**Product**
A 1/18 radio-controlled monster truck with four-wheel drive and a pickup body, ready modified for rough ground.

**Who it is for, and why**
- Hobbyists who drive on gravel, carpet and garden paths, and who alter their trucks.
- Trucks of this size bounce after a jump, and offer no place for an owner's own circuits.

**Volume and price**
- 10,000 a year.
- Shop price about $199; factory cost at most $75, with its share of tooling.

**Size and mass**
- At most 250 mm long and 220 mm wide over everything.
- At most 850 g with battery.
- At least 15 mm clear under everything between the wheels, at rest.

**Driving**
- At least 25 km/h on the level.
- Climbs a 20° slope in short runs.
- Turns within a circle of 1.2 m.
- At least 17 mm of wheel travel; settles after a landing without bouncing.
- At least 12 minutes at 30 W.

**Abuse**
- 100 N on the front or the rear end in a crash.
- 60 N down on the frame between the axles in a landing.
- 30 N rearward on the body's front fixing, 100 mm above the ground, in a roll-over.
- A blocked drive must not burn out the motor.
- Dust and gravel, no water. Fingers and stones must not reach the gears.

**Must fit**
- 7.2 V nickel-metal hydride charging, which buyers already own.
- A two-channel 27 MHz transmitter.
- Owners' small circuits on 2.54 mm pitch, at both ends, without drilling.

**Service**
- Body off and battery changed without tools.

## Design

## Fitting a truck into 250 × 220 mm

1. **Wheelbase 150 mm, tyres 70 mm.** The length limit would allow a wheelbase of nearly 180 mm. With the outer wheel at 19°, that turns in about 1.2 m, which leaves no margin. At 150 mm the outer tyre runs at a radius of hypot(150/tan 19° + 36, 185) = 507 mm, a circle of 1.01 m. The gear cases reach 15.5 mm below the differentials, so a 35 mm tyre radius leaves about 20 mm under the floor.

2. **Six 2/3 A cells.** Twelve minutes at 30 W needs 6 Wh. These cells hold 7.2 V × 1.1 Ah = 7.9 Wh and weigh 125 g. A pack of sub-C cells would run longer, but takes about 350 g of the 850. The pack lies three wide and two long over the rear axle, and slides out backwards.

## One motor for four wheels

3. **A shaft, not two motors.** A motor at each axle saves the shaft but adds 52 g and a second power stage, against the cost aim. One brushed 370-size motor drives a centre shaft with a differential at each end.

4. **Reduction 12.27.** This is 54/11 at the spur and 25/10 at the bevels. 28,000 rpm / 12.27 = 2,280 rpm, or 30 km/h. At 850 g a 20° slope needs 8.34 N × sin 20° = 2.9 N at the tread. That is 0.10 N m at the axles and 0.040 N m at the shaft, or 8 mN m at the motor before losses. The shaft is rated at 0.035 N m continuous and 0.13 N m peak, so such climbs are short.

5. **A slipper at 0.13 N m.** Cork pads keyed in the acetal spur slip on steel plates, which carry off the heat. At that torque the tyres push with 0.13 × 2.5 / 0.035 = 9.3 N, more than the truck's weight. The slipper therefore works on shocks and not in normal driving.

6. **A fixed mesh in a closed room.** The motor's boss and a rib of the floor set the gear distance at 16.30 mm, so nobody adjusts it. Floor, fence, guard, mount and deck shut in both spur gears. The openings round the turning parts leave 0.4 to 0.5 mm a side.

## Travel with driven, steered wheels

7. **Double wishbones, not solid axles.** A solid axle is cheaper, but the differential and its case would hammer up and down with the wheels. Here they stay on the frame. The lower arms are 42 mm and the upper ones 34 mm between pivots. At the arms' outer pivots the travel is 19.0 mm at the rear and 20.2 mm in front.

8. **Half shafts with a universal joint on the kingpin axis.** At full lock and full droop they bend 35°; the axle's mouth flares to 37°. The inner ball plunges in a slotted cup, whose aluminium sleeve keeps the slot from spreading. The stub axle is 42CrMo4. If one wheel takes the whole 60 N landing, its drive-pin hole sees 60 N × 3.4 mm / 2.3 mm³ = 89 MPa.

9. **Oil dampers.** Springs alone would keep the truck bouncing. A 3 mm rod over a 14 mm stroke displaces 99 mm³ of oil, and a diaphragm with 160 mm³ of air gives way to it. The springs push with 0.34 N/mm × 5.0 mm = 1.7 N in front and 0.22 × 10.7 = 2.4 N at the rear, where the battery lies.

10. **Steering with a saver.** The horn begins to give at about 0.1 N m, below the servo's 0.25. Through the crank that leaves 0.1 × 22.5/10 × 16/29 = 0.12 N m at the kingpins. Scrubbing both front tyres on the spot takes about 2 × 2.1 N × 0.8 × 15 mm = 0.05 N m. A peg in the crank's window stops it at 14°, just past where the servo turns it.

## Places for the owner's circuits, and ends that take knocks

11. **Drilled laminate at both towers.** Moulding a grid of 1 mm holes would need over 150 thin core pins for the rear board alone. Drilled and routed phenolic board needs none. Each board is clamped between a tower's bosses and the damper bushes, so the damper's push goes into the tower.

12. **Bumpers with struts behind bent white plates.** Two struts pass a 100 N knock to the gear case: 100 / (2 × 1.6 × 21) = 1.5 MPa, at their mean thickness. The front tower, 3.4 mm thick, bends in a roll-over at about 30 N × 30 mm / 35 mm³ = 26 MPa.

## How each family is made at 10,000 a year

- **Frame, arms, hubs, steering crank, drive cups, damper bushes, differential cases and ring gears:** injection-moulded PA6-GF30. Machined aluminium would break the cost aim. Holes across the draw need slides, and walls need draft.
- **Links, damper ends, spring seats, horn, battery door and the rear plate's nut strip:** moulded PA6, tough enough for sockets that snap on balls. Spur, pistons and saver hub are moulded acetal.
- **Small bevel gears and crosses:** die-cast zinc. Only the side gears are then drilled and tapped.
- **Shafts, axles, rods, guides, damper bodies:** turned from bar, so their sections are round, with few flats and cross-holes.
- **Motor pinion:** hobbed brass.
- **Wheels and controller cover:** moulded ABS. Tyres are moulded rubber over foam.
- **Body:** 0.7 mm polycarbonate, vacuum-formed. It needs one form, with draft and round edges.
- **End plates:** laser-cut ABS, bent hot, with no mould.
- **Slipper plates:** stamped steel. Springs are coiled wire. Cork pads are die-cut, diaphragms are moulded rubber, and bump rubbers and aerial tube are cut from extruded tube.
- **Controller board:** etched FR4.
- **Bought:** motor and its strip of gauze, servo, receiver, cells, ball bearings, ball studs, hinge pins, screws, clips and connectors.

## Wiring

- The battery leads leave by a window in the door, pass over the rear board and plug in above the receiver.
- The controller feeds the motor through a keyed plug in the deck, and gives 5 V to receiver and servo.
- It limits the motor to 11 A and cuts out after 1 s above 6 A.
- It also cuts out after 1 s above 1 A with the motor standing. It reads the motor's own voltage in short gaps between the pulses: under 0.2 V the motor turns at less than 0.2 / 7.2 × 28,000 = 780 rpm, or 0.8 km/h.
- The switch carries only the 5 V supply; without it both half bridges stay off.

## Order of assembly

1. Screw the crank to the chassis.
2. Build differentials and shaft, mesh them in a nest, and lower them in together. Close the gear covers.
3. Add motor with its gauze, mount and guard, then the deck with servo and saver.
4. Fit the servo link, battery bay and front tower.
5. Hang arms and hubs, leading the half shafts into their cups.
6. Fit bumpers, plates, links, boards and dampers.
7. Fit receiver, controller, switch and plugs, then battery and door.
8. Fit wheels, aerial and body.

For service, four clips free the body and a fifth the battery door. The pinion guard is held by one screw from below, and lifts out once the deck is off.

## Check against the brief

- **Length and width:** met, about 223 and 197 mm with the wheels straight, and about 228 and 209 mm at full lock.
- **Mass:** not yet shown. The working figure is 680 g, but the pieces add up to about 766 g, only 84 g under the limit; to be weighed.
- **Clearance:** met as drawn at rest, 17.3 mm at the rear plate's lower edge and 20 mm under the floor. The rear springs yield about 1 mm for each 0.1 N on a wheel, so it has to be measured on the finished truck.
- **Speed:** 30 km/h at 28,000 rpm; to be tested under load.
- **20° slope:** torque suffices for short climbs; heating to be tested.
- **Turning circle:** met by geometry, 1.01 m.
- **Travel:** met, 19.0 mm at the worse end. Settling is to be tested.
- **Running time:** 15.8 minutes by nominal capacity. At 30 W the cells give 4.2 A and yield less; a discharge test must show the 76% that 12 minutes need.
- **Crash, landing, roll-over:** the sections worked above are lightly stressed; whole truck to be tested. The frame's bending in a landing, up to 60 N × 150 mm / 4 = 2.25 N m, must first be worked out for floor and deck.
- **Blocked drive:** two cut-outs provided; to be tested. The one above 6 A misses part throttle: just below 6 A a stalled motor of 7.2 V / 15 A = 0.48 Ω takes 6² × 0.48 = 17 W for as long as the throttle is held. The other therefore acts when the motor draws more than 1 A for 1 s without turning. That leaves 17 J, which warms even 5 g of copper by only 17 / (5 × 0.39) = 9 K; below 1 A the motor takes less than 0.5 W. At the 11 A limit that second gives 11² × 0.48 = 58 J, or 30 K, and each new pull on the throttle adds as much, so the test must include repeated pulls. The controller has to be tested to tell a standing motor from a slow crawl.
- **Closed gears:** met. Grit can still reach the motor, through the vent in the floor and over the low sides of the chassis. A band of fine steel gauze, glued round the can, therefore covers the motor's own two openings. Its meshes are 0.15 mm wide, between 0.1 mm wires; finer dust still gets in. They leave 0.15² / 0.25² = 36% of the openings free. That costs cooling air, the more so as dust clogs the gauze, so the motor's heating has to be tested with the gauze clogged.
- **Radio, 2.54 mm grids, changes without tools:** met, by a two-channel 27 MHz receiver, a drilled board at each end, and clips.
- **Charging:** the pack is 7.2 V nickel-metal hydride, but its connector has no named type yet. One that fits the buyers' chargers must be chosen.
- **Cost:** not costed; parts, assembly and the share of tooling must be priced against $75 before release. Moulded structure, one brushed motor, a formed body and untooled plates serve it.

Trade-offs I accept:
- The fixed toe links steer the rear wheels by an estimated 3.8° in at full bump and 2.2° out at full droop.
- The battery plug lies under the body, so a change of battery means taking the body off.

design.py (build123d, millimetres) builds the pieces and their assembly, and ends with product, the parts list, where each made piece names the folder of its shop programs. Its other words: bodies: what moves as one, the first standing still; joins: how the copies of a body hold; joints: a tree, each at 0 in the pose drawn; stops: copies that meet at the end of a range; loops: pins that close a linkage; couples: gears, screws, belts and cables; rolls: how it runs on the floor; springs: their two ends; cables: drawn only; order: each copy with the way it comes from, and how far; show: about six seconds of the product at work; along: threaded on before the wire is fixed; bends: pressed aside as the other moves; yearly: how many are made in a year; spec: the ratings, loads, sizes and flows of such a product; drives: what moves each axis. Part 1 of 4:

FILE: design.py
import functools
import math

from build123d import *


# 1/18 four-wheel-drive monster truck. x to the right, y forward from the rear axle, z up.

DRAFT = 0.7  # on moulded walls
PLAY = 0.15  # end play of moulded pivots, a side
RUN = 0.2  # running clearance in moulded and die-cast holes
GLUE = 0.06  # play of bonded seats
LEAD = 0.3  # lead-in chamfers
PILOT = 1.7  # for 2.2 tapping screws
CLEAR = 2.4  # for the same
SMALL_PILOT = 1.35  # for 1.6 screws
EYE_PILOT = 2.3  # for the 2.9 screws of the damper eyes
BOSS = 5

# Tyres and wheels
TYRE_R, TYRE_W = 35, 38
TREAD_DEPTH, TREAD_ROWS, CARCASS = 1.4, 24, 1.15
TREAD_BLOCKS = [  # across, round the tyre: centre, middle and shoulder block of half a chevron
    [(0.45, 4.5), (0.45, 0.3), (4.3, -2.1), (6.2, 1.1)],
    [(5.2, -2.5), (12.3, -4.5), (14.4, -0.6), (7.1, 0.7)],
    [(12.3, -4.6), (17, -4.8), (17, -1), (14.3, -0.8)],
]
TREAD_HALF, SHOULDER_LEAN = 16.8, 0.35
RIM_R, RIM_W, RIM_WALL, FLANGE_R, FLANGE_T = 24, 35, 1.25, 25.5, 1
BEAD_W = 2.5
SPOKES = 6
WHEEL_AT = 15  # centre plane, outward of the kingpin

# Suspension: points are (x, z) on the right side
WHEELBASE = 150
CAMBER = 6
KINGPIN_X = 62
LOWER_ARM, LOWER_RISE = 42, 5
UPPER_ARM, UPPER_RISE = 34, 8.5
CARRIER_LOWER, CARRIER_UPPER = (-8.3, -4.5), (-8.3, 18.5)  # pivots, from the kingpin's centre
ARM_H = 5.5
BAR_DROP, FORK_DROP, ARM_BOSS_R, ARM_STEP = 0.6, 1.2, 3.5, 34.6  # lower arm: its bar and outer fork hang under the pivots; its bosses; where the fork steps out
LUG_W, UPPER_W, CARRIER_W, EAR_W = 16, 10, 9, 4  # what lies in each fork
LONG_FORK, MIDDLE_FORK, SHORT_FORK = 26, 19.5, 14  # over the forks, and the lengths of their screw pins
PIN_D, PIN_HOLE, PIN_RUN = 1.95, 2, 2.05  # screw pin, its hole in a fork, its running hole
DAMPER_HOLE, DAMPER_FACE = 30.5, 7  # along the lower arm, and from its middle
LOWER_ARM_HOLES = [(0, PIN_HOLE, LONG_FORK), (DAMPER_HOLE, EYE_PILOT, 2 * DAMPER_FACE), (LOWER_ARM, PIN_HOLE, MIDDLE_FORK)]  # along the arm, diameter, length
UPPER_ARM_HOLES = [(0, PIN_RUN, UPPER_W), (UPPER_ARM, PIN_HOLE, SHORT_FORK)]
KNUCKLE_H, JAW_T, SEAT_GRIP = 21.6, 2.6, 0.08
STEP_D, STEP_L, STEP_RUN = 3, 2.9, 3.1  # shoulder of the kingpin screws, and its running hole
STEER_ARM = (-3.5, 16, 2.2)  # foot of the ball stud on the knuckle
BALL_D, STUD_H = 4, 3.6
ROD_L, LINK_L, ROD_D, ROD_EYE_D, ROD_EYE_T = 45.5, 28, 3.8, 6.6, 2.4
TOE_L, TOE_D, TOE_FLAT, TOE_EYE = 38, 3.5, 6, (8, 3.2)  # rear toe links: length, shank, flattened outer end, inner eye
TOE_STUD, TOE_EAR_TOP = (21, 37.7), 46  # their inner ball, behind the axle and over the floor; it hangs under an ear of the bumper


def polar(length, angle):
    return length * math.cos(math.radians(angle)), length * math.sin(math.radians(angle))


KINGPIN = (KINGPIN_X, TYRE_R - polar(WHEEL_AT, CAMBER)[1])


def on_hub(out, up):
    """(x, z) of a point of the cambered hub."""
    c, s = polar(1, CAMBER)
    return KINGPIN[0] + out * c - up * s, KINGPIN[1] + out * s + up * c


def onward(point, length, angle):
    return tuple(a + b for a, b in zip(point, polar(length, angle)))


LOWER_OUT, UPPER_OUT = on_hub(*CARRIER_LOWER), on_hub(*CARRIER_UPPER)
LOWER_IN, UPPER_IN = onward(LOWER_OUT, -LOWER_ARM, LOWER_RISE), onward(UPPER_OUT, -UPPER_ARM, UPPER_RISE)
DAMPER_FOOT = onward(LOWER_IN, DAMPER_HOLE, LOWER_RISE)
STEER_BALL = on_hub(STEER_ARM[0], STEER_ARM[2] + STUD_H)
TOE_X = STEER_BALL[0] - math.sqrt(TOE_L**2 - (TOE_STUD[0] - STEER_ARM[1]) ** 2 - (TOE_STUD[1] - STEER_BALL[1]) ** 2)

# Dampers: stations run down the axis from the top eye, or up it from the lower eye
DAMPER_Y = 16  # ahead of each axle
REAR_DAMPER_TOP, FRONT_DAMPER_TOP = (32, 94), (7.5, 86)
DAMPER_OPEN, DAMPER_STROKE = 72.5, 14
EYE_D, EYE_T, EYE_BORE = 8, 4, 4.9
BUSH_L = DAMPER_Y - DAMPER_FACE + EYE_T / 2 + 0.1
BUSH_STEP = BUSH_L - EYE_T - 0.2
CAP_AF, CAP_FROM, CAP_TO, CAP_LIP, CAP_HOLE = 14, 5.2, 13, 1, 9
CAP_THREAD, CAP_PITCH = 12, 0.75
TOP_FLANGE, DIAPHRAGM_T, DOME_H = 1.2, 0.8, 5.6
CYLINDER_FROM = CAP_FROM + CAP_LIP + TOP_FLANGE + DIAPHRAGM_T - 0.15
CYLINDER_TO, CYLINDER_D, CYLINDER_BORE = 40.5, 11, 9
SEAL_FLOOR, SEAL_POCKET, SEAL_DEPTH = 1, 5.6, 1.8
SOCKET_DEPTH, SOCKET_THREAD, GUIDE_D, GUIDE_PITCH = 5, 4.2, 8, 0.5  # the rod guide screws in from the rod end
GUIDE_L, GUIDE_NOSE, GUIDE_RELIEF, GUIDE_THREAD, GUIDE_HEAD = SOCKET_DEPTH + 0.1, 7.4, 0.8, 3.6, 1.3
SEAL_AT = CYLINDER_TO - SOCKET_DEPTH - SEAL_DEPTH
BORE_END = SEAL_AT - SEAL_FLOOR
DAMPER_ROD_D, ROD_HOLE, ROD_FOOT, ROD_THREAD = 3, 3.1, 7.3, 6.6
PISTON_T, CLIP_T, CLIP_GROOVE = 2, 0.6, 2.3  # DIN 6799 2.3
PISTON_AT, PISTON_GATE = DAMPER_OPEN - BORE_END + CLIP_T, (-3, 0, 0.5)
ROD_END_L, SEAT_FACE, COLLAR_T = 13.5, 16, 1.5
SEAT_TOP = DAMPER_OPEN - DAMPER_STROKE - CYLINDER_TO
SEAT_WELL, BUMP_D, BUMP_BORE, BUMP_L = 14.7, 6, 2.8, 2.8  # floor of the well in the seat, and the bump rubber in it, which grips the rod
EYE_WASHER = (3.2, 7, 0.5)  # it keeps each eye on its bush
TOP_BOSS = (6.6, 6.6)  # diameter and length of the towers' bosses, into which the top eyes are screwed through the perfboard
EYE_SCREW_AT = DAMPER_FACE + BUSH_L + EYE_WASHER[2]
FRONT_SPRING = dict(wire=1.1, outer=16, active_coils=13, free_length=43.2)  # the free lengths carry the truck level at its ride height
REAR_SPRING = dict(wire=0.85, outer=14, active_coils=9, free_length=48)
FRONT_SEAT, REAR_SEAT = (15.8, 12.9), (14, 12.2)  # flange and spigot of the seats and collars


def damper_length(top):
    return math.dist(top, DAMPER_FOOT)


def spring_length(top):
    return damper_length(top) - CAP_TO - COLLAR_T - SEAT_FACE


# Drive line, all of it
SHAFT_Z = 35.5
SPUR_MODULE, SPUR_TEETH, PINION_TEETH, PINION_SHIFT, PINION_BACKLASH = 0.5, 54, 11, 0.35, 0.04
MOTOR_X = -SPUR_MODULE * (SPUR_TEETH + PINION_TEETH) / 2 - 0.05  # the mesh is fixed, with room for the acetal to swell
RING_MODULE, RING_TEETH, BEVEL_TEETH, BEVEL_SHIFT = 1, 25, 10, 0.3
DIFF_MODULE, SIDE_TEETH, PLANET_TEETH, PLANET_SHIFT = 0.8, 12, 8, 0.2
RING_R, RING_BACK = 12.5, 7.5
DIFF_R, DIFF_ROOM, DIFF_END = 8.7, 5.3, 7  # case: radius, half its room, its closed end
DIFF_SCREW_R, CROSS_D, CROSS_L = 7.1, 1.8, 14
DIFF_BEARING = (8, 12, 3.5)  # MR128
DIFF_BEARING_AT, DIFF_HUB_END, DIFF_OPENING = 8.3, 12.1, DIFF_BEARING[1] - 1.6
STEM_D, STEM_FLATS, STEM_END, STEM_THREAD = 5, 3.8, 15, 4.2
CUP_D, CUP_BORE, CUP_FROM, CUP_TO = 8, 5, 12.3, 27
CUP_FLOOR, CUP_SLOT_FROM = 17.7, 19.2  # at full bump the dog bone stays 0.3 off the head of the screw on the floor
CUP_SCREW = (1.6, 0.35, 1.25)  # thread, pitch, tap drill
SLEEVE_D, SLEEVE_END_D, SLEEVE_BORE, SLEEVE_FROM, SLEEVE_TO = 9.2, 8.6, CUP_D + GLUE, 20.4, 25
CUP_NOSE, CUP_MOUTH = 7, 5.8  # outside and inside at its rounded end
BONE_L, BONE_BALL, BONE_D, BONE_BLEND = 38, 4.8, 2.2, 2
BONE_DIP = 9.5  # degrees below the stub axle's line at full bump
BONE_PIN, WHEEL_PIN = (2, 7.8), (1.5, 8)
BONE_HOLE = BONE_PIN[0] - 0.02
JOINT_BALL, JOINT_BORE, JOINT_SLOT, JOINT_SLOT_END = 5.6, 5.8, 1.6, 2.25  # universal joint at the wheel: ball, cup, and the ball's slot, which ends so far past its centre
BARREL_HOLE, BARREL_L, CROSS_PIN, CROSS_HOLE = 3, 4.5, (1.5, 7.8), 1.55
BARREL_D, BARREL_CHAMFER = BARREL_HOLE - 0.05, 0.2
BONE_IN = (KINGPIN[0] - math.sqrt(BONE_L**2 - (SHAFT_Z - KINGPIN[1]) ** 2), SHAFT_Z)
BEVEL_TOE, BEVEL_HEEL, BEVEL_BOSS = 9.3, 12.4, 14.2
SHAFT_BEARING = (3, 7, 3)  # 683
SHAFT_BEARING_AT = 15.9
SHAFT_D, SHAFT_FLATS, JOURNAL_FLAT = 4, 3.2, 1
SLIPPER_END, SLIPPER_THREAD = 40.6, 27
PLATE_D, PLATE_T, PAD_BORE, PAD_T, PAD_KEY, SPUR_W = 16, 1, 4.2, 1.4, 0.6, 4
PAD_PROUD = PAD_T - PAD_KEY
PLATE_HOLE = (SHAFT_D + 0.1, SHAFT_FLATS + 0.1)
SPUR_AT = SLIPPER_END - PLATE_T - PAD_PROUD - SPUR_W
SLIPPER_SPRING = dict(wire=1, outer=7, active_coils=3, free_length=9.4)
SLIPPER_SPRING_L = 7.2
SLIPPER_NUT_AT = SPUR_AT - PAD_PROUD - PLATE_T - SLIPPER_SPRING_L
MOTOR_D, MOTOR_L, MOTOR_BOSS, MOTOR_HOLES, MOTOR_SHAFT = 24.4, 30.8, 6.2, 17, 2  # 370 can
GAUZE_AT, GAUZE = MOTOR_L - 11, (MOTOR_D + GLUE, MOTOR_D + GLUE + 0.4, 8.5)  # a band over the can's two openings, 3 past them at either side
MOTOR_AT, MOUNT_T, MOUNT_GRIP, MOUNT_SCREWS_X = 48, 4.4, 7, (-24.3, -8.2)
PINION_AT, PINION_L, SET_SCREW_AT, SET_SCREW_L = 34.3, 8.5, 6.5, 2.5
MOUNT_KEY = (3, 1.2)  # a rib of the floor, which sets the mount across the mesh
GUARD_BACK, GUARD_T, GUARD_H, GUARD_GAP, GUARD_SCREW = 31, 1.5, 31, 5, (-23.2, 36.8)
SHAFT_GAPS = [(GUARD_BACK, SLIPPER_SPRING["outer"] + 1), (MOTOR_AT - MOUNT_T - GUARD_T, SHAFT_D + 0.8)]  # where the shaft leaves the spur's room: y, diameter

# Hubs: stations outward from the kingpin
AXLE_MOUTH, AXLE_THROAT, AXLE_BORE_END, AXLE_CUP_END = -2.8, -1.3, 2.9, 4
AXLE_FLARE = 37  # degrees; the dog bone bends 35 at full lock and full droop
INNER_BEARING_AT, OUTER_BEARING_AT = -1.7, 5.5
OUTER_BEARING = (4, 9, 4)  # 684
KNUCKLE_END = OUTER_BEARING_AT + OUTER_BEARING[2]
RING_SHOULDER, SPACER_D, SPACER_NOSE, SPACER_END = 5.5, 9, 0.3, 10.8  # the shoulders touch the outer bearing's inner ring only
DRIVE_PIN_AT, JOURNAL_END, WHEEL_NUT_AT, AXLE_END = 11.6, 15.5, 18, 23.5

# Chassis and gear cases
FLOOR_Z, WALL = 20, 1.8
ROOT_R = WALL / 2  # where the floor meets the tub's wall
FLOOR_TOP = FLOOR_Z + WALL
TUB_W, TUB_TOP, TUB_FROM, TUB_SHOULDER = 58, 27, 18, 27
CASE_W, CASE_ROOM_W, TOWER_W = 19, 16, 25.6
CASE_ROOM = (-13.4, 14.9)  # along y; the pinion lies toward +y
CASE_NOSE, CASE_PEG, CASE_PEG_D = 20, (5, 10), 3
CASE_SCREWS = [(s * 7, y) for s in (-1, 1) for y in (-17, 18.2)]
DECK_Z, DECK_T, DECK_W = 53, 2, 56
DECK_TOP = DECK_Z + DECK_T
BUMPER_FACE, BUMPER_W, BUMPER_TOP, BUMPER_T = 31, 29, 53, 2.2
BUMPER_STRUTS = (7, 43)  # x and top
BUMPER_SCREWS = [(s * 5, -24.5) for s in (-1, 1)]

# Steering
CRANK_Y, CRANK_REACH, CRANK_IN = 94, 29, 22.5
CRANK_Z, CRANK_T, CRANK_HUB, CRANK_BORE = 27.6, 3, 9.4, 6
POST_D, POST_FOOT, POST_PAD, POST_NECK, POST_AF, POST_HEAD = CRANK_BORE - 0.06, 22.4, 23.2, 31.8, 8, 1.1  # the journal stands in a pad of the floor
POST_SINK = 6.72  # head of ISO 10642 M3
LOCK_PEG_D, LOCK_PEG_AT, LOCK_WINDOW = 4, 21, 19.2  # a peg in the crank's window stops it at 14 degrees, just past the servo's swing
TRACK_Y = WHEELBASE - STEER_ARM[1]
CRANK_BALL_Z = CRANK_Z + CRANK_T + STUD_H  # the track rods rise outward as the arms do, so a bump steers the wheel by 2 degrees at most
CRANK_BALL_X = STEER_BALL[0] - math.sqrt(ROD_L**2 - (TRACK_Y - CRANK_Y - CRANK_REACH) ** 2 - (STEER_BALL[1] - CRANK_BALL_Z) ** 2)
STUD_FOOT_Z = STEER_BALL[1] - STUD_H
SERVO_X, HORN_R = 12.5, 10
SERVO_Y = CRANK_Y - math.sqrt(LINK_L**2 - (SERVO_X + HORN_R - CRANK_IN) ** 2)
SERVO_SIZE, SERVO_OFFSET, SERVO_EARS = (13, 28, 26), 7, 35  # micro servo: case, output off its middle, ear holes
SERVO_FACE_Z, SERVO_EAR_T, SPLINE_Z, SPLINE_SCREW, SPLINE_THREAD = 49, 2, 43.5, 2.5, 6.5
SPLINE_D, SPLINE_ROOT, SPLINE_TEETH = 4.8, 4.3, 21  # 21-tooth micro servo spline
SAVER_TOP, SAVER_D, SAVER_POST, SAVER_SEAT, HORN_T = 46.8, 11.8, 4.8, 36.8, 2
CAM_Z, CAM_H, CAM_SWEEP = 42.3, 4.2, 86  # each flank falls so far in so many degrees; the lock stops leave the horn 65 at most
SAVER_SPRING = dict(wire=1, outer=8.8, active_coils=5, free_length=17.2)
SAVER_SPRING_L = 11.6
SAVER_END = SAVER_SEAT - SAVER_SPRING_L

# Battery bay
CELL_D, PACK_L, PACK_AT, PACK_Z = 17, 60, -18, 57  # 2/3 A cells
BAY_W, BAY_TOP, BAY_WALL, BAY_BACK = 52, 76.6, 2, -19.2
BAY_SCREWS = [(s * 28.3, y) for s in (-1, 1) for y in (-13, 24)]
BAY_PEGS, BAY_PEG_D = [(s * BAY_SCREWS[-1][0], -9.4) for s in (-1, 1)], 2
SPRING_ROOM = (37.7, 18)  # x and diameter of a scallop in each leg, which clears the rear spring
PEG_D, PEG_Z, CLIP_WIRE, CLIP_HOLE = 3.6, 77.4, 0.8, 1.1
BAY_WINDOW_TOP, BAY_TOWER_TOP = 105.2, 108.6  # the battery plug passes over the perfboard
DOOR_T, DOOR_TABS = 2, (-13, 13)

# Towers, boards and plates; y from each axle
BOARD_T, GRID, GRID_HOLE = 1.6, 2.54, 1
TOWER_T, TOWER_GRIP = 3.4, 5.6
TOWER_FACE = DAMPER_FACE - BOARD_T
REAR_BOARD, REAR_BOARD_AT = (34, 7), (3.2, 89)  # pitches across and up; its middle
FRONT_BOARD, FRONT_BOARD_AT = (24, 7), (0, 86)
REAR_BOARD_SCREWS = [(s * 25.5, 85.2) for s in (-1, 1)]
TOWER_EARS = [(s * 32, 86) for s in (-1, 1)]
FRONT_BOARD_SCREWS = [(s * 21.6, 91) for s in (-1, 1)]
TOWER_SCREWS = [(s * 11.2, z) for s in (-1, 1) for z in (57.8, 64)]
REAR_POSTS, FRONT_POSTS = (19, 112.6, 8.5), (17, 110.8, 4.8)  # x, height of the shoulder under the shell, length above it
POST_Y = TOWER_FACE - TOWER_T / 2
SKID_T, REAR_SKID_W, FRONT_SKID_W = 1.5, (34, 29.5), 31
SKID_SCREWS, SKID_SCREW = [(k * 5.5, 48) for k in range(-2, 3)], (2.2, 9.5)
SKID_HOLE, SKID_SINK = 1.8, 3.2  # in the front plate
STRIP, MOUND = (28, 6.5, 3), (4.6, 1.2)  # the mound round each stud: across, high
AERIAL_AT, AERIAL_D, AERIAL_WALL, AERIAL_L = (18.5, 47.5), 3, 0.7, 140

# Radio and controller
RECEIVER_SIZE, RECEIVER_AT = (24, 32, 13), (-14.5, 64)
ESC_SIZE, ESC_AT, ESC_Z = (46, 36), (0, 118), 58
ESC_SCREWS = [(-19, -14), (19, 14)]
ESC_COVER_H, ESC_WALL = 11, 1.2
POWER_PADS = {"motor 1": (-11.5, -14.5), "minus": (-3, -14.5), "plus": (3, -14.5), "motor 2": (11.5, -14.5)}
ESC_CORNER, ESC_HOLE, BATTERY_WIRE_HOLE, MOTOR_WIRE_HOLE = 2, 2.7, 2.15, 1.75
RADIO_PADS, SWITCH_PADS, WIRE_PITCH = (17.5, -7), (21, -7), 3.6  # middles of two rows along y
SWITCH_AT, SWITCH_EARS = (24, 78), 19
MOTOR_PLUG_AT, MOTOR_PLUG_SIZE, MOTOR_PLUG_L, PLUG_DEPTH, COLLAR_TOP = (-15, 88), (9, 5), 7, 5, DECK_TOP + 1
RADIO_SOCKETS, RADIO_SOCKET_Y, RADIO_PLUG = (4, 7.6), 10, (2.6, 7.8, 14)  # servo and throttle, on the receiver

# Shell
SHELL_T = 0.7
TAIL_Y, NOSE_Y = -35, 179
SHELL_ROWS = [  # y, half width at the sill, at the shoulder, height of the shoulder line, crown
    (-42, 32.6, 29.4, 112.7, 0.5),
    (20, 33.2, 30.2, 113.3, 0.5),
    (80, 33.2, 30.4, 114.4, 0.6),
    (120, 32.6, 29.8, 113.4, 1),
    (155, 31, 28.2, 109.2, 1.4),
    (186, 29, 26.2, 101.8, 1.4),
]
CAB_ROWS = [(40, 29.4, 21.4, 130.2, 1), (90, 29.6, 22.4, 130.8, 1.2), (140, 29, 22.4, 127, 1.2)]
BULGE_ROWS = [(104, 18.6, 12.6, 116, 0.7), (138, 16.4, 11.6, 115.4, 0.7), (172, 12, 10.4, 103, 0.6)]
SILL_Z, TAIL_SILL_Z, SKIRT_Z = 85, 90.5, 80


# ---------------------------------------------------------------- sketches and plain features

def level(z):
    return Plane.XY.offset(z)


def upright(y):
    """Sketch (x, z) at y; it extrudes toward -y."""
    return Plane.XZ.offset(-y)


def sideways(x):
    """Sketch (y, z) at x; it extrudes toward +x."""
    return Plane.YZ.offset(x)


def outline(points, plane=Plane.XY, r=0):
    """A polygon; a third number at a corner, or r, rounds it."""
    if sum(a[0] * b[1] - b[0] * a[1] for a, b in zip(points, points[1:] + points[:1])) < 0:
        points = points[::-1]
    with BuildSketch(plane) as sketch:
        Polygon(*[p[:2] for p in points], align=None)
        for p in points:
            if radius := p[2] if len(p) > 2 else r:
                fillet(sketch.vertices().sort_by_distance((*p[:2], 0))[0], radius)
    return sketch.sketch


def mirrored(half):
    """The corners of a shape that is symmetric about its second axis."""
    return half + [(-p[0], *p[1:]) for p in half[::-1] if p[0]]


def mirrored_across(half):
    """The same about its first axis."""
    return half + [(p[0], -p[1], *p[2:]) for p in half[::-1] if p[1]]


def rectangle(a0, a1, b0, b1, plane=Plane.XY, r=0):
    return outline([(a0, b0), (a1, b0), (a1, b1), (a0, b1)], plane, r)


def discs(d, places=((0, 0),), plane=Plane.XY):
    with BuildSketch(plane) as sketch:
        with Locations(*places):
            Circle(d / 2)
    return sketch.sketch


def flatted(d, across, plane=Plane.XY):
    """A round with two flats."""
    with BuildSketch(plane) as sketch:
        Circle(d / 2)
        Rectangle(2 * d, across, mode=Mode.INTERSECT)
    return sketch.sketch


def half_section(points, r=0):
    """(radius, z) corners, to revolve about z."""
    return outline(points, Plane.XZ, r)


def bore(d, a, b, d_end=None):
    """A round from point a to point b, tapering to d_end."""
    way = Vector(b) - Vector(a)
    plane = Plane(a, z_dir=way)
    return Solid.make_cone(d / 2, d_end / 2, way.length, plane) if d_end else Solid.make_cylinder(d / 2, way.length, plane)


def pin_hole(d, length, x=0, z=0, mouths=(-1, 1)):
    """A hole along y, with a lead-in at these ends."""
    with BuildPart() as hole:
        add(bore(d, (x, -length / 2 - 0.2, z), (x, length / 2 + 0.2, z)))
        for s in mouths:
            add(bore(d + 2 * LEAD + 0.4, (x, s * (length / 2 + 0.2), z), (x, s * (length / 2 - LEAD), z), d))
    return hole.part


def fork_mouth(face, tip, way):
    """Corners of a fork's inner face at its tip, which points that way along x: a lead-in for what lies between."""
    return [(tip - way * 1.2, face), (tip + way, face + 1.1)]


def peg(d, place, foot, height):
    """It locates the piece above it before that is screwed down."""
    with BuildPart() as pin:
        extrude(discs(d, [place], level(foot)), amount=height)
        chamfer(pin.edges().sort_by(Axis.Z)[-1], d / 6)
    return pin.part


def keyed(wide, long, z):
    """A plug's section, with one corner off so that it fits one way only."""
    return outline([(-wide / 2, -long / 2), (wide / 2, -long / 2), (wide / 2, long / 2 - 1), (wide / 2 - 1, long / 2), (-wide / 2, long / 2)], level(z))


def hexagon(across, plane=Plane.XY):
    with BuildSketch(plane) as sketch:
        RegularPolygon(across / 2, 6, major_radius=False)
    return sketch.sketch


def bevel_cone(module, teeth, mate, shift, near, far, backlash=0.16, addendum=0.85):
    """Spherical-involute bevel teeth about z between two planes; the apex is the origin, a tooth lies on +x."""
    pitch, pressure = math.atan2(teeth, mate), math.radians(20)
    reach = module * math.hypot(teeth, mate) / 2
    base = math.asin(math.sin(pitch) * math.cos(pressure))
    tip = pitch + math.atan((addendum + shift) * module / reach)
    root = pitch - math.atan((addendum + 0.25 - shift) * module / reach)

    def involute(cone):
        return math.acos(min(1, math.cos(cone) / math.cos(base))) / math.sin(base) - math.acos(min(1, math.tan(base) / math.tan(cone)))

    def corner(z, cone, tooth, side):
        half = (math.pi / 2 + 2 * shift * math.tan(pressure) - backlash) / teeth + involute(pitch) - involute(cone)
        return Vector(*polar(z * math.tan(cone), 360 * tooth / teeth + side * math.degrees(half)), z)

    def section(z):
        edges, middle = [], (max(root, base) + tip) / 2
        for k in range(teeth):
            edges += [Edge.make_three_point_arc(*(corner(z, c, k, -1) for c in (root, middle, tip))),
                      Edge.make_line(corner(z, tip, k, -1), corner(z, tip, k, 1)),
                      Edge.make_three_point_arc(*(corner(z, c, k, 1) for c in (tip, middle, root))),
                      Edge.make_line(corner(z, root, k, 1), corner(z, root, k + 1, -1))]
        return Wire(edges)

    return Solid.make_loft([section(near), section(far)], ruled=True)


def spur_outline(module, teeth, shift, backlash):
    """Involute teeth, 20 degrees; a tooth lies on +x."""
    pressure, pitch = math.radians(20), module * teeth / 2
    base, tip, root = pitch * math.cos(pressure), pitch + module * (1 + shift), pitch - module * (1.25 - shift)

    def corner(radius, tooth, side):
        roll = math.acos(min(1, base / radius))
        half = (math.pi / 2 + 2 * shift * math.tan(pressure) - backlash / module) / teeth + math.tan(pressure) - pressure - math.tan(roll) + roll
        return polar(radius, 360 * tooth / teeth + side * math.degrees(half))

    with BuildSketch() as sketch:
        with BuildLine():
            for k in range(teeth):
                flank = (root, (max(root, base) + tip) / 2 - 0.1 * module, tip)
                ThreePointArc(*(corner(r, k, -1) for r in flank))
                Line(corner(tip, k, -1), corner(tip, k, 1))
                ThreePointArc(*(corner(r, k, 1) for r in flank[::-1]))
                Line(corner(root, k, 1), corner(root, k + 1, -1))
        make_face()
    return sketch.sketch


CUT, KEEP = Mode.SUBTRACT, Mode.INTERSECT
BOTH = (-1, 1)


# ---------------------------------------------------------------- wheels

def tyre_section(crown, half, shoulder, foot):
    """A section about z with a spherical crown: its radius, half width and corners from the crown's end down to the bead."""
    edge = math.sqrt(crown**2 - half**2)
    with BuildSketch(Plane.XZ) as sketch:
        with BuildLine():
            ThreePointArc((edge, -half), (crown, 0), (edge, half))
            for s in BOTH:
                start = (edge, s * half)
                if shoulder:
                    ThreePointArc(start, *[(r, s * a) for r, a in shoulder])
                    start = (shoulder[-1][0], s * shoulder[-1][1])
                Polyline(start, *[(r, s * a) for r, a in foot])
            Line((foot[-1][0], -foot[-1][1]), foot[-1])
        make_face()
    return sketch.sketch


BEAD_OUT = RIM_W / 2 - FLANGE_T
BEAD_IN = BEAD_OUT - BEAD_W
INNER_CROWN = TYRE_R - TREAD_DEPTH - CARCASS


def tyre_room(grown=0):
    with BuildPart() as room:
        revolve(tyre_section(INNER_CROWN + grown, 16 + grown, None, [(27 - grown, 16.4 + grown), (26.4 - grown, BEAD_IN + grown), (RIM_R - 1, BEAD_IN + grown)]), Axis.Z)
    return room.part


def make_tyre():
    with BuildPart() as row:
        for block, lean in zip(TREAD_BLOCKS, (0, 0, SHOULDER_LEAN)):
            for s in BOTH:
                extrude(outline([(along, s * across) for across, along in block], sideways(TYRE_R - 7)), amount=8, dir=(1, 0, s * lean))
        revolve(tyre_section(TYRE_R, TREAD_HALF, None, [(RIM_R, TREAD_HALF)]), Axis.Z, mode=KEEP)
        revolve(tyre_section(INNER_CROWN + CARCASS / 2, 18, None, [(RIM_R, 18)]), Axis.Z, mode=CUT)
    with BuildPart() as tyre:
        revolve(tyre_section(TYRE_R - TREAD_DEPTH, 17.2, [(27.4, TYRE_W / 2 - 0.4), (FLANGE_R + 0.1, TYRE_W / 2 - 0.2)], [(FLANGE_R + 0.1, BEAD_OUT), (RIM_R, BEAD_OUT)]), Axis.Z)
        with PolarLocations(0, TREAD_ROWS):
            add(Rot(0, 0, 180 / TREAD_ROWS) * row.part)
        add(tyre_room(), mode=CUT)
    return tyre.part


def make_tyre_insert():
    with BuildPart() as insert:
        revolve(tyre_section(INNER_CROWN, BEAD_IN - 0.1, None, [(RIM_R + 0.1, BEAD_IN - 0.1)]), Axis.Z)
    return insert.part


HUB_NOSE, HUB_FACE, RIM_END = SPACER_END - WHEEL_AT, WHEEL_NUT_AT - WHEEL_AT, RIM_W / 2
RIM_BORE = RIM_R - RIM_WALL
DISH_UNDER = [(RIM_BORE + 0.15, -RIM_END), (RIM_BORE - 0.2, 12.4), (13, 9.4), (7.4, HUB_FACE - 2), (5.3, HUB_FACE - 2)]


def make_wheel():
    """z points outward from the tyre's centre plane. The spokes are."""
    hub = [(5.2, HUB_NOSE), (2.1 + LEAD, HUB_NOSE), (2.1, HUB_NOSE + LEAD), (2.02, HUB_FACE - 1.5), (1.6, HUB_FACE - 1.5), (1.6, HUB_FACE)]
    dish = [(6.2, HUB_FACE), (11.6, 11.2), (RIM_BORE - 0.2, 14.8), (RIM_BORE + 0.4, RIM_END)]
    rim = [(FLANGE_R, RIM_END), (FLANGE_R - 0.05, BEAD_OUT + 0.1), (RIM_R, BEAD_OUT), (RIM_R, -BEAD_OUT), (FLANGE_R, -BEAD_OUT - 0.1), (FLANGE_R - 0.05, -RIM_END)]
    with BuildPart() as wheel:
        revolve(half_section(DISH_UNDER + hub + dish + rim), Axis.Z)
        with BuildSketch(level(RIM_END)) as windows:
            with PolarLocations(0, SPOKES):
                add(outline(mirrored_across([(8.6, 2.2, 1.2), (19.2, 8.2, 1.6), (21.4, 0, 8)])))
        extrude(windows.sketch, amount=-RIM_END, taper=1, mode=CUT)
        with Locations((0, 0, DRIVE_PIN_AT - WHEEL_AT + WHEEL_PIN[0] / 2 + 0.3)):  # the pin takes the torque, and none of the nut's pull
            Box(WHEEL_PIN[1] + 0.4, WHEEL_PIN[0] + 0.1, 4, align=(Align.CENTER, Align.CENTER, Align.MAX), mode=CUT)
    return wheel.part


# ---------------------------------------------------------------- suspension

def lower_arm_side():
    """A bar under the line of the pivots, with a raised boss at the damper's hole and another on the stepped fork."""
    half, tip = ARM_H / 2, LOWER_ARM + ARM_BOSS_R
    top, under, fork = half - BAR_DROP, -half - BAR_DROP, -half - FORK_DROP
    with BuildSketch() as side:
        add(outline([(0, -half), (6, under), (ARM_STEP, under, 1), (ARM_STEP + 1.4, fork, 1), (tip, fork, ARM_BOSS_R), (tip, 0), (LOWER_ARM, top), (6, top), (0, half)]))
        Circle(half)
        with Locations((DAMPER_HOLE, 0.15), (LOWER_ARM, 0)):
            Circle(ARM_BOSS_R)
        fillet([v for v in side.vertices() if abs(v.Y - top) < 0.01 and v.X > DAMPER_HOLE / 2], 2)
    return Plane.XZ * side.sketch


def make_lower_arm():
    """x runs from the inner pivot to the outer one."""
    wide, lug, fork, nose, half = LONG_FORK / 2, LUG_W / 2, MIDDLE_FORK / 2, CARRIER_W / 2 + PLAY, ARM_H / 2
    boss, tip, high = DAMPER_HOLE - ARM_BOSS_R, LOWER_ARM + ARM_BOSS_R, half + FORK_DROP + 0.2
    plan = [(4.2, lug + PLAY), *fork_mouth(lug + PLAY, -half, -1), (-half - 1, wide), (3.5, wide), (boss - 0.5, DAMPER_FACE - 0.5), (boss, DAMPER_FACE), (ARM_STEP, DAMPER_FACE, 1),
            (ARM_STEP + 1.4, fork, 1.5), (tip + 1, fork), *fork_mouth(nose, tip, 1)[::-1], (LOWER_ARM - 5, nose)]
    windows = [mirrored_across([(6.2, 9), (18.4, 6.2)]), mirrored_across([(21.6, 0), (boss - 0.2, 3.4)])]  # the first clears the drive cup
    windows += [[(20.2, s * 5.6), (20.2, s * 1.1), (25.4, s * 4.3)] for s in BOTH]
    ramp = [(boss - 1, half), (DAMPER_HOLE, half), (LOWER_ARM - 4, half - 1), (LOWER_ARM - 4, high), (boss - 1, high)]  # it clears the dog bone at full bump
    with BuildPart() as arm:
        extrude(outline(mirrored_across(plan)), amount=high, both=True, taper=DRAFT)
        extrude(lower_arm_side(), amount=LONG_FORK, both=True, mode=KEEP)
        for window in windows:
            extrude(outline(window, r=0.6), amount=high, both=True, taper=-DRAFT, mode=CUT)
        for s in BOTH:  # pockets that keep the outer end's walls even
            extrude(rectangle(DAMPER_HOLE + 2.8, LOWER_ARM - 6.7, -5, 5, level(s * 0.8 - BAR_DROP), 0.5), amount=s * high, taper=-DRAFT, mode=CUT)
        extrude(outline(ramp, Plane.XZ), amount=BONE_D, both=True, mode=CUT)
        for x, d, length in LOWER_ARM_HOLES:
            add(pin_hole(d, length, x), mode=CUT)
    return arm.part


def make_upper_arm():
    root, wide, ear, half = UPPER_W / 2, SHORT_FORK / 2, EAR_W / 2 + PLAY, ARM_H / 2
    plan = [(-half - 1, root), (UPPER_ARM - 12, root), (UPPER_ARM - 3, wide), (UPPER_ARM + half + 1, wide), *fork_mouth(ear, UPPER_ARM + half, 1)[::-1], (UPPER_ARM - 5, ear)]
    with BuildPart() as arm:
        extrude(outline(mirrored_across(plan)), amount=half, both=True)
        extrude(rectangle(-half, UPPER_ARM + half, -half - 0.01, half + 0.01, Plane.XZ, half - 0.05), amount=SHORT_FORK, both=True, mode=KEEP)
        chamfered = mirrored([(wide - 1.6, -half), (wide, 1.2 - half), (wide, half - 1.2), (wide - 1.6, half)])  # the rim passes at full lock
        extrude(outline(chamfered, sideways(-half - 1)), amount=UPPER_ARM + ARM_H + 2, mode=KEEP)
        for s in BOTH:
            for x0, x1 in ((3, 14.2), (15.8, UPPER_ARM - 7)):
                extrude(rectangle(x0, x1, -3.2, 3.2, level(s * 0.7), 1), amount=s * half, mode=CUT)
        for x, d, length in UPPER_ARM_HOLES:
            add(pin_hole(d, length, x), mode=CUT)
    return arm.part


JAW_IN = KNUCKLE_H / 2 + PLAY
JAW_OUT = JAW_IN + JAW_T


def bone_window(length):
    """A groove in its sill clears the dog bone at full bump."""
    start, dip = -5.5, math.tan(math.radians(BONE_DIP))
    with BuildPart() as window:
        extrude(rectangle(-2.8, 2.8, -2.4, 6.3, sideways(start), 1.5), amount=-length, taper=-DRAFT)
        extrude(discs(BONE_D + 3 * RUN, [(0, start * dip)], sideways(start)), amount=length * math.hypot(1, dip), dir=(-1, 0, -dip))
    return window.part


def make_hub_carrier():
    """The origin is the kingpin's centre; x runs outward along the axle."""
    band = [(3.2, JAW_IN), (-3.3, JAW_IN), (-6, 5.5), (-6, -5.5), (-3.3, -JAW_IN), (3.2, -JAW_IN), (3.2, -JAW_OUT), (-4.2, -JAW_OUT, 2),
            (-10.7, -5.6, 2), (-10.7, -3.4, 2), (-9.6, -1.5), (-9.6, 7.6, 3), (-4.2, JAW_OUT, 2), (3.2, JAW_OUT)]
    x, z = CARRIER_UPPER
    ear = [(-8.5, 2), (-5, 9.5), (-3.6, JAW_OUT - 0.4), (x + 2.5, z - 1.5), (x + 2.5, z + 2.5, 2.4), (x - 2.6, z + 2.5, 2.4), (x - 2.6, 9.5), (-9.2, 7)]
    window = bone_window(7)
    with BuildPart() as carrier:
        extrude(outline(band, Plane.XZ), amount=CARRIER_W / 2, both=True, taper=DRAFT)
        extrude(outline(ear, Plane.XZ), amount=EAR_W / 2, both=True)
        add(window, mode=CUT)
        for place, length in ((CARRIER_LOWER, CARRIER_W), (CARRIER_UPPER, EAR_W)):
            add(pin_hole(PIN_RUN, length, *place), mode=CUT)
        add(bore(STEP_RUN, (0, 0, -JAW_OUT), (0, 0, JAW_OUT)), mode=CUT)
    return carrier.part


KNUCKLE_WEB = (AXLE_CUP_END + 0.4, OUTER_BEARING_AT)


def knuckle_bores():
    """Sections of the inner and the outer bore, about x."""
    big, small, seat = (DIFF_BEARING[1] - SEAT_GRIP) / 2, (OUTER_BEARING[1] - SEAT_GRIP) / 2, INNER_BEARING_AT + DIFF_BEARING[2]
    inner = [(INNER_BEARING_AT, 0), (INNER_BEARING_AT, big + 0.3), (INNER_BEARING_AT + 0.3, big), (seat, big), (seat, big - 0.8),
             (KNUCKLE_WEB[0], small - 0.1), (KNUCKLE_WEB[0], small - 0.8), (KNUCKLE_WEB[1], small - 0.8), (KNUCKLE_WEB[1], 0)]
    outer = [(KNUCKLE_WEB[1], 0), (KNUCKLE_WEB[1], small), (KNUCKLE_END - 0.3, small), (KNUCKLE_END, small + 0.3), (KNUCKLE_END, 0)]
    return inner, outer


def make_knuckle():
    """It has a steering arm on each side, so that it fits all four corners."""
    x, y, top = STEER_ARM
    under = 0.5  # at full lock the arm swings over the lower arm's boss
    with BuildPart() as knuckle:
        revolve(outline([(INNER_BEARING_AT, 0), (INNER_BEARING_AT, 7.6), (3, 7.6), (6, 6.2), (KNUCKLE_END, 6.2), (KNUCKLE_END, 0)]), Axis.X)
        extrude(discs(BOSS), amount=KNUCKLE_H / 2, both=True, taper=DRAFT)
        for s in BOTH:
            arm = outline([(INNER_BEARING_AT + 0.2, s * 6.5), (x - 1, s * (y - 1)), (x + 1.6, s * (y + 1)), (2.6, s * 6.5)], level(-under))
            extrude(arm, amount=top - 0.4 + under)
            extrude(discs(BOSS, [(x, s * y)]), amount=top, taper=DRAFT)
            extrude(discs(BOSS, [(x, s * y)]), amount=-under, taper=DRAFT)
            extrude(discs(3.8, [(x, s * y)]), amount=-top, taper=DRAFT)  # it passes the lower arm at full lock
            add(bore(PILOT, (x, s * y, -top), (x, s * y, top)), mode=CUT)
        for section in knuckle_bores():
            revolve(outline(section), Axis.X, mode=CUT)
        add(bore(DIFF_BEARING[1] + 0.6, (-5, 0, 0), (INNER_BEARING_AT, 0, 0)), mode=CUT)
        add(bore(PILOT, (0, 0, -KNUCKLE_H), (0, 0, KNUCKLE_H)), mode=CUT)
    return knuckle.part


CUP_R, JOURNAL_R = CUP_D / 2, OUTER_BEARING[0] / 2
MOUTH_R = JOINT_BORE / 2 + (AXLE_THROAT - AXLE_MOUTH) * math.tan(math.radians(AXLE_FLARE))
AXLE_OUTSIDE = [(CUP_R + 0.5, AXLE_MOUTH), (CUP_R + 0.5, INNER_BEARING_AT - 0.1), (CUP_R, INNER_BEARING_AT - 0.1), (CUP_R, AXLE_CUP_END - LEAD), (CUP_R - LEAD, AXLE_CUP_END),
                (RING_SHOULDER / 2, AXLE_CUP_END), (RING_SHOULDER / 2, OUTER_BEARING_AT), (JOURNAL_R, OUTER_BEARING_AT), (JOURNAL_R, JOURNAL_END - 0.5), (1.5, JOURNAL_END),
                (1.5, AXLE_END - 0.4), (1.1, AXLE_END)]


def make_stub_axle():
    """The wheel nut clamps wheel, spacer and the outer bearing's inner ring against its shoulder; the inner bearing floats by 0.1, and shuts in the cross pin."""
    cup = [(0, AXLE_BORE_END), (JOINT_BORE / 2, AXLE_BORE_END), (JOINT_BORE / 2, AXLE_THROAT), (MOUTH_R, AXLE_MOUTH)]
    with BuildPart() as axle:
        revolve(half_section([*cup, *AXLE_OUTSIDE, (0, AXLE_END)]), Axis.Z)
        add(bore(CROSS_HOLE, (0, -CUP_D, 0), (0, CUP_D, 0)), mode=CUT)
        add(bore(WHEEL_PIN[0], (-CUP_R, 0, DRIVE_PIN_AT), (CUP_R, 0, DRIVE_PIN_AT)), mode=CUT)
    return axle.part


def make_hub_spacer():
    """It spreads the nut's pull over the wheel's hub; the drive pin keeps it on the axle."""
    hole, nose, disc = JOURNAL_R + 0.05, RING_SHOULDER / 2, KNUCKLE_END + SPACER_NOSE
    with BuildPart() as spacer:
        revolve(half_section([(hole, KNUCKLE_END), (nose, KNUCKLE_END), (nose, disc), (SPACER_D / 2, disc), (SPACER_D / 2, SPACER_END), (hole, SPACER_END)]), Axis.Z)
    return spacer.part


def bone_blend(ball):
    """Where the blend leaves a ball and where it meets the shank: radius, and distance from the ball's centre."""
    reach, out = ball / 2 + BONE_BLEND, BONE_D / 2 + BONE_BLEND
    along, share = math.sqrt(reach**2 - out**2), ball / 2 / reach
    return (out * share, along * share), (BONE_D / 2, along)


def make_dog_bone():
    """z runs from the inner ball, through which a needle roller is pressed, to the outer one, which is the fork of a universal joint."""
    with BuildPart() as bone:
        with BuildSketch(Plane.YZ):
            with BuildLine():
                ends = []
                for centre, d, way in ((0, BONE_BALL, 1), (BONE_L, JOINT_BALL, -1)):
                    touch, neck = ((x, centre + way * z) for x, z in bone_blend(d))
                    ball = ThreePointArc((0, centre - way * d / 2), (d / 2, centre), touch)
                    TangentArc(touch, neck, tangent=ball % 1)
                    ends.append((ball @ 0, neck))
                for a, b in zip(*ends):
                    Line(a, b)
            make_face()
        revolve(axis=Axis.Z)
        for z, d in ((0, BONE_HOLE), (BONE_L, BARREL_HOLE)):
            add(bore(d, (-JOINT_BALL, 0, z), (JOINT_BALL, 0, z)), mode=CUT)
        extrude(rectangle(-JOINT_SLOT / 2, JOINT_SLOT / 2, -JOINT_BALL, JOINT_BALL, level(BONE_L - JOINT_SLOT_END)), amount=JOINT_BALL, mode=CUT)
    return bone.part


def make_joint_barrel():
    """It turns in the dog bone's fork, and about the cross pin."""
    with BuildPart() as barrel:
        extrude(discs(BARREL_D), amount=BARREL_L / 2, both=True)
        chamfer(barrel.edges().filter_by(GeomType.CIRCLE), BARREL_CHAMFER)
        add(bore(CROSS_HOLE, (-BARREL_D, 0, 0), (BARREL_D, 0, 0)), mode=CUT)
    return barrel.part


def ball_socket():
    """The room of a ball, with a lip at both ends that it snaps past."""
    with BuildPart() as socket:
        Sphere(BALL_D / 2 + 0.04)
        Cylinder(BALL_D / 2 - 0.12, 2 * BALL_D)
    return socket.part


def ball_rod(length):
    """A rod with an eye at each end, which snaps on a ball stud."""
    with BuildPart() as rod:
        revolve(outline([(2.5, 0), (2.5, ROD_EYE_T / 2 - 0.1), (7, ROD_D / 2), (length - 7, ROD_D / 2), (length - 2.5, ROD_EYE_T / 2 - 0.1), (length - 2.5, 0)]), Axis.X)
        extrude(discs(ROD_EYE_D, [(0, 0), (length, 0)]), amount=ROD_EYE_T / 2, both=True, taper=3)
        with Locations((0, 0), (length, 0)):
            add(ball_socket(), mode=CUT)
    return rod.part


def make_track_rod():
    return ball_rod(ROD_L)


def make_toe_link():
    """A round bar with a flattened outer end; x runs outward from its inner ball."""
    r, flat, step = TOE_D / 2, ROD_EYE_T / 2, TOE_L - TOE_FLAT
    eye, high, lip = TOE_EYE[0] / 2, TOE_EYE[1] / 2, BALL_D / 2 - 0.12
    side = [(0, high - 0.4), (eye - 1, high - 0.4), (eye + 1, r + 0.1), (step - 0.7, r + 0.1), (step, flat), (TOE_L, flat)]
    with BuildPart() as link:
        add(bore(TOE_D, (eye - 1, 0, 0), (step, 0, 0)))
        extrude(outline(mirrored_across(side), Plane.XZ), amount=TOE_D, both=True, mode=KEEP)
        extrude(outline(mirrored_across([(step - 1.5, r - 0.5), (TOE_L - 1, ROD_EYE_D / 2 - 0.2)])), amount=flat, both=True, taper=3)
        extrude(discs(ROD_EYE_D, [(TOE_L, 0)]), amount=flat, both=True, taper=3)
        revolve(half_section(mirrored_across([(lip, flat), (lip + 0.6, high), (eye - 0.1, high, 1), (eye, 0)])), Axis.Z)
        with Locations((0, 0), (TOE_L, 0)):
            add(ball_socket(), mode=CUT)
    return link.part


# ---------------------------------------------------------------- dampers: z points from the eye along the damper

def damper_eye():
    with BuildPart() as eye:
        extrude(discs(EYE_D, plane=Plane.XZ), amount=EYE_T / 2, both=True, taper=2)
    return eye.part


def make_damper_top():
    face = CAP_FROM + CAP_LIP
    with BuildPart() as top:
        add(damper_eye())
        extrude(outline(mirrored([(2.8, 2), (3.6, CAP_FROM)]), Plane.XZ), amount=EYE_T / 2 - 0.2, both=True)
        revolve(half_section([(0, CAP_FROM - 1), (3.6, CAP_FROM - 1), (4.4, CAP_FROM), (4.4, face), (5.4, face), (5.4, face + TOP_FLANGE), (0, face + TOP_FLANGE)]), Axis.Z)
        add(bore(EYE_BORE, (0, -EYE_T, 0), (0, EYE_T, 0)), mode=CUT)
    return top.part


def make_damper_cap():
    with BuildPart() as cap:
        with BuildSketch(level(CAP_FROM)):
            RegularPolygon(CAP_AF / 2, 6, major_radius=False)
        extrude(amount=CAP_TO - CAP_FROM)
        revolve(half_section([(CAP_HOLE / 2, CAP_FROM), (6.4, CAP_FROM), (8.2, CAP_FROM + 1.8), (8.2, CAP_TO - 0.7), (7, CAP_TO), (CAP_THREAD / 2, CAP_TO),
                              (CAP_THREAD / 2, CAP_FROM + CAP_LIP), (CAP_HOLE / 2, CAP_FROM + CAP_LIP)]), Axis.Z, mode=KEEP)
    return cap.part


def make_diaphragm():
    """Its dome holds 160 mm3 of air, and gives way to the 100 mm3 of 30-weight oil that the rod displaces."""
    z, t = CAP_FROM + CAP_LIP + TOP_FLANGE, DIAPHRAGM_T
    with BuildPart() as diaphragm:
        revolve(half_section([(5.4, z), (3.4, z), (2.6, z + DOME_H), (0, z + DOME_H), (0, z + DOME_H + t), (3.2, z + DOME_H + t), (4, z + t), (5.4, z + t)]), Axis.Z)
    return diaphragm.part


THREAD_END = CAP_TO - 0.3


def make_damper_cylinder():
    """The O-ring goes in from the rod end, under the rod guide; nothing but the piston passes the bore."""
    out, room, socket, core = CYLINDER_D / 2, CYLINDER_BORE / 2, SEAL_AT + SEAL_DEPTH, (GUIDE_D - GUIDE_PITCH) / 2
    gland = [(GUIDE_D / 2, CYLINDER_TO), (GUIDE_D / 2, CYLINDER_TO - SOCKET_THREAD), (core, CYLINDER_TO - SOCKET_THREAD), (core, socket), (SEAL_POCKET / 2, socket),
             (SEAL_POCKET / 2, SEAL_AT), (ROD_HOLE / 2, SEAL_AT), (ROD_HOLE / 2, BORE_END)]
    with BuildPart() as cylinder:
        revolve(half_section([(room + LEAD, CYLINDER_FROM), (out, CYLINDER_FROM), (CAP_THREAD / 2, CYLINDER_FROM + 0.5), (CAP_THREAD / 2, THREAD_END - 0.5), (out, THREAD_END),
                              (out, CYLINDER_TO - LEAD), (out - LEAD, CYLINDER_TO), *gland, (room, BORE_END), (room, CYLINDER_FROM + LEAD)]), Axis.Z)
    return cylinder.part


def make_rod_guide():
    """z runs from under its head to its nose, which is screwed tight onto the rim of the O-ring's pocket."""
    r, nose = GUIDE_D / 2, GUIDE_NOSE / 2
    with BuildPart() as guide:
        extrude(hexagon(GUIDE_D), amount=-GUIDE_HEAD)
        revolve(half_section([(0, 0), (nose, 0), (nose, GUIDE_RELIEF), (r, GUIDE_RELIEF), (r, GUIDE_THREAD - r + nose), (nose, GUIDE_THREAD), (nose, GUIDE_L - LEAD),
                              (nose - LEAD, GUIDE_L), (0, GUIDE_L)]), Axis.Z)
        Hole(ROD_HOLE / 2)
    return guide.part


def make_piston():
    with BuildPart() as piston:
        extrude(discs(CYLINDER_BORE - RUN), amount=PISTON_T)
        Hole((DAMPER_ROD_D + RUN) / 2)
        with PolarLocations(CYLINDER_BORE / 2 - 0.3, 3):  # oil ways
            Hole(0.8)
        extrude(discs(1.6, [PISTON_GATE[:2]]), amount=PISTON_GATE[2], taper=5, mode=CUT)  # the gate's vestige lies in this dimple
    return piston.part


ROD_GROOVES = (PISTON_AT - CLIP_T - 0.05, PISTON_AT + PISTON_T)
ROD_TIP = PISTON_AT + PISTON_T + 1.6

def make_damper_rod():
    r, section = DAMPER_ROD_D / 2, []
    for z in ROD_GROOVES:
        section += [(r, z), (CLIP_GROOVE / 2, z), (CLIP_GROOVE / 2, z + CLIP_T + 0.05), (r, z + CLIP_T + 0.05)]
    with BuildPart() as rod:
        revolve(half_section([(0, ROD_FOOT), (r - 0.4, ROD_FOOT), (r, ROD_FOOT + 0.4), *section, (r, ROD_TIP - 0.2), (r - 0.2, ROD_TIP), (0, ROD_TIP)]), Axis.Z)
    return rod.part


def make_rod_end():
    with BuildPart() as end:
        add(damper_eye())
        revolve(half_section([(0, 2.5), (1.9, 2.5), (2.6, 6), (2.6, ROD_END_L), (0, ROD_END_L)]), Axis.Z)
        add(bore(EYE_BORE, (0, -EYE_T, 0), (0, EYE_T, 0)), mode=CUT)
        add(bore(DAMPER_ROD_D, (0, 0, ROD_FOOT - 0.6), (0, 0, ROD_END_L)), mode=CUT)
        add(bore(2.5, (0, 0, ROD_FOOT - 2.6), (0, 0, ROD_END_L)), mode=CUT)
    return end.part


def spring_seat(size):
    """The rod guide dips into its well and squeezes the bump rubber by a third, before the spigot meets the cylinder."""
    flange, spigot = size[0] / 2, size[1] / 2
    with BuildPart() as seat:
        revolve(half_section([(2.7, ROD_END_L - 2), (3.8, ROD_END_L - 2), (flange, SEAT_FACE - 1), (flange, SEAT_FACE), (spigot, SEAT_FACE), (spigot - 0.3, SEAT_TOP),
                              (4.85, SEAT_TOP), (4.75, SEAT_WELL), (1.6, SEAT_WELL), (1.6, ROD_END_L), (2.7, ROD_END_L)]), Axis.Z)
    return seat.part


def make_spring_seat():
    return spring_seat(FRONT_SEAT)


def make_rear_spring_seat():
    return spring_seat(REAR_SEAT)


def make_bump_rubber():
    with BuildPart() as rubber:
        extrude(discs(BUMP_D), amount=BUMP_L)
        Hole(BUMP_BORE / 2)
    return rubber.part


def spring_collar(size):
    hole, face, flange, spigot = (CYLINDER_D + RUN) / 2, CAP_TO + COLLAR_T, size[0] / 2, size[1] / 2
    with BuildPart() as collar:
        revolve(half_section([(hole, CAP_TO), (flange, CAP_TO), (flange, face), (spigot + 0.05, face), (spigot, face + 1.4), (hole, face + 1.4)]), Axis.Z)
    return collar.part


def make_spring_collar():
    return spring_collar(FRONT_SEAT)


def make_rear_spring_collar():
    return spring_collar(REAR_SEAT)


def coil(spring, length):
    """The room that a spring takes as fitted."""
    with BuildPart() as tube:
        extrude(discs(spring["outer"]), amount=length)
        Hole(spring["outer"] / 2 - spring["wire"])
    return tube.part


def make_front_spring():
    return coil(FRONT_SPRING, spring_length(FRONT_DAMPER_TOP))


def make_rear_spring():
    return coil(REAR_SPRING, spring_length(REAR_DAMPER_TOP))


def make_eye_bush():
    """It stands the eye off its mount and takes the screw's pull."""
    step, journal = BUSH_STEP, (EYE_BORE - RUN) / 2
    with BuildPart() as bush:
        revolve(half_section([(1.55, 0), (2.8, 0), (2.9, step), (journal, step), (journal, BUSH_L), (1.55, BUSH_L)]), Axis.Z)
    return bush.part


# ---------------------------------------------------------------- differentials: z runs along the axle from its middle

DIFF_SCREWS = [polar(DIFF_SCREW_R, 45 + 90 * k) for k in range(4)]


def diff_hub(face):
    """Corners of the hub that a bearing runs on, from the face that it stands on."""
    r, hole = DIFF_BEARING[0] / 2, (STEM_D + RUN) / 2
    return [(r + 0.6, face), (r + 0.6, DIFF_BEARING_AT), (r, DIFF_BEARING_AT), (r, DIFF_HUB_END - 0.3), (r - 0.3, DIFF_HUB_END), (hole, DIFF_HUB_END)]


def make_ring_gear():
    """It is also the lid of the case; four prongs fill the slots over the cross."""
    with BuildPart() as ring:
        add(bevel_cone(RING_MODULE, RING_TEETH, BEVEL_TEETH, -BEVEL_SHIFT, 2.5, RING_BACK + 0.5))
        revolve(half_section([(DIFF_R + 0.6, 2), (RING_R - 0.1, 2), (RING_R, RING_BACK - 0.4), (DIFF_R + 0.2, RING_BACK - 0.4)]), Axis.Z, mode=KEEP)
        revolve(half_section([((STEM_D + RUN) / 2, DIFF_ROOM), (DIFF_R + 0.8, DIFF_ROOM), (RING_R, RING_BACK - 0.8), (RING_R, RING_BACK), *diff_hub(RING_BACK)]), Axis.Z)
        with BuildSketch(level(DIFF_ROOM)):
            with PolarLocations((DIFF_ROOM + CROSS_L / 2 + 0.2) / 2, 4):
                Rectangle(CROSS_L / 2 - DIFF_ROOM - 0.2, CROSS_D - 0.05)
        extrude(amount=CROSS_D / 2 + 0.05 - DIFF_ROOM, taper=DRAFT)
        with Locations(*[(*p, RING_BACK) for p in DIFF_SCREWS]):
            CounterSinkHole(0.9, 1.6, counter_sink_angle=90)
    return ring.part


def make_diff_case():
    room = DIFF_ROOM + 0.1
    with BuildPart() as case:
        revolve(half_section([((STEM_D + RUN) / 2, -DIFF_ROOM), (DIFF_R, -DIFF_ROOM), (DIFF_R - 0.15, DIFF_END), *diff_hub(DIFF_END)]), Axis.Z)
        with BuildSketch(level(-DIFF_ROOM)) as pocket:
            Rectangle(2 * room + 0.2, 2 * room + 0.2)
            with Locations(*DIFF_SCREWS):
                Circle(1.5, mode=CUT)
        extrude(pocket.sketch, amount=2 * DIFF_ROOM, taper=DRAFT, mode=CUT)
        with BuildSketch(level(-DIFF_ROOM)) as slots:
            with PolarLocations(CROSS_L / 2 - 1.4, 4):
                Rectangle(3.2, CROSS_D + 0.2)
        extrude(slots.sketch, amount=DIFF_ROOM + CROSS_D / 2, taper=DRAFT, mode=CUT)
        extrude(discs(SMALL_PILOT, DIFF_SCREWS, level(-DIFF_ROOM)), amount=5, mode=CUT)
    return case.part


def make_side_gear():
    back, toe = DIFF_ROOM - 0.1, 2.1
    with BuildPart() as gear:
        add(bevel_cone(DIFF_MODULE, SIDE_TEETH, PLANET_TEETH, -PLANET_SHIFT, toe, back))
        revolve(half_section([(0, toe - 1), (4.9, toe - 1), (5, back), (0, back)]), Axis.Z, mode=KEEP)
        extrude(discs(10, plane=level(back - 1)), amount=1)
        extrude(discs(STEM_D, plane=level(back)), amount=CUP_FROM - back)
        extrude(flatted(STEM_D, STEM_FLATS, level(CUP_FROM)), amount=STEM_END - CUP_FROM, taper=0.5)
        add(bore(CUP_SCREW[0], (0, 0, STEM_END - STEM_THREAD), (0, 0, STEM_END)), mode=CUT)
        add(bore(CUP_SCREW[2], (0, 0, STEM_END - STEM_THREAD - 1), (0, 0, STEM_END)), mode=CUT)
    return gear.part


def make_planet_gear():
    back, toe = DIFF_ROOM, 3.1
    with BuildPart() as gear:
        add(bevel_cone(DIFF_MODULE, PLANET_TEETH, SIDE_TEETH, PLANET_SHIFT, toe, back))
        extrude(discs(6.6, plane=level(toe - 1)), amount=back, mode=KEEP)
        Hole((CROSS_D + RUN) / 2)
    return gear.part


def make_diff_cross():
    with BuildPart() as cross:
        extrude(rectangle(-2, 2, -2, 2, r=0.5), amount=1.4, both=True, taper=2)
        add(bore(CROSS_D, (-CROSS_L / 2, 0, 0), (CROSS_L / 2, 0, 0)))
        add(bore(CROSS_D, (0, -CROSS_L / 2, 0), (0, CROSS_L / 2, 0)))
    return cross.part
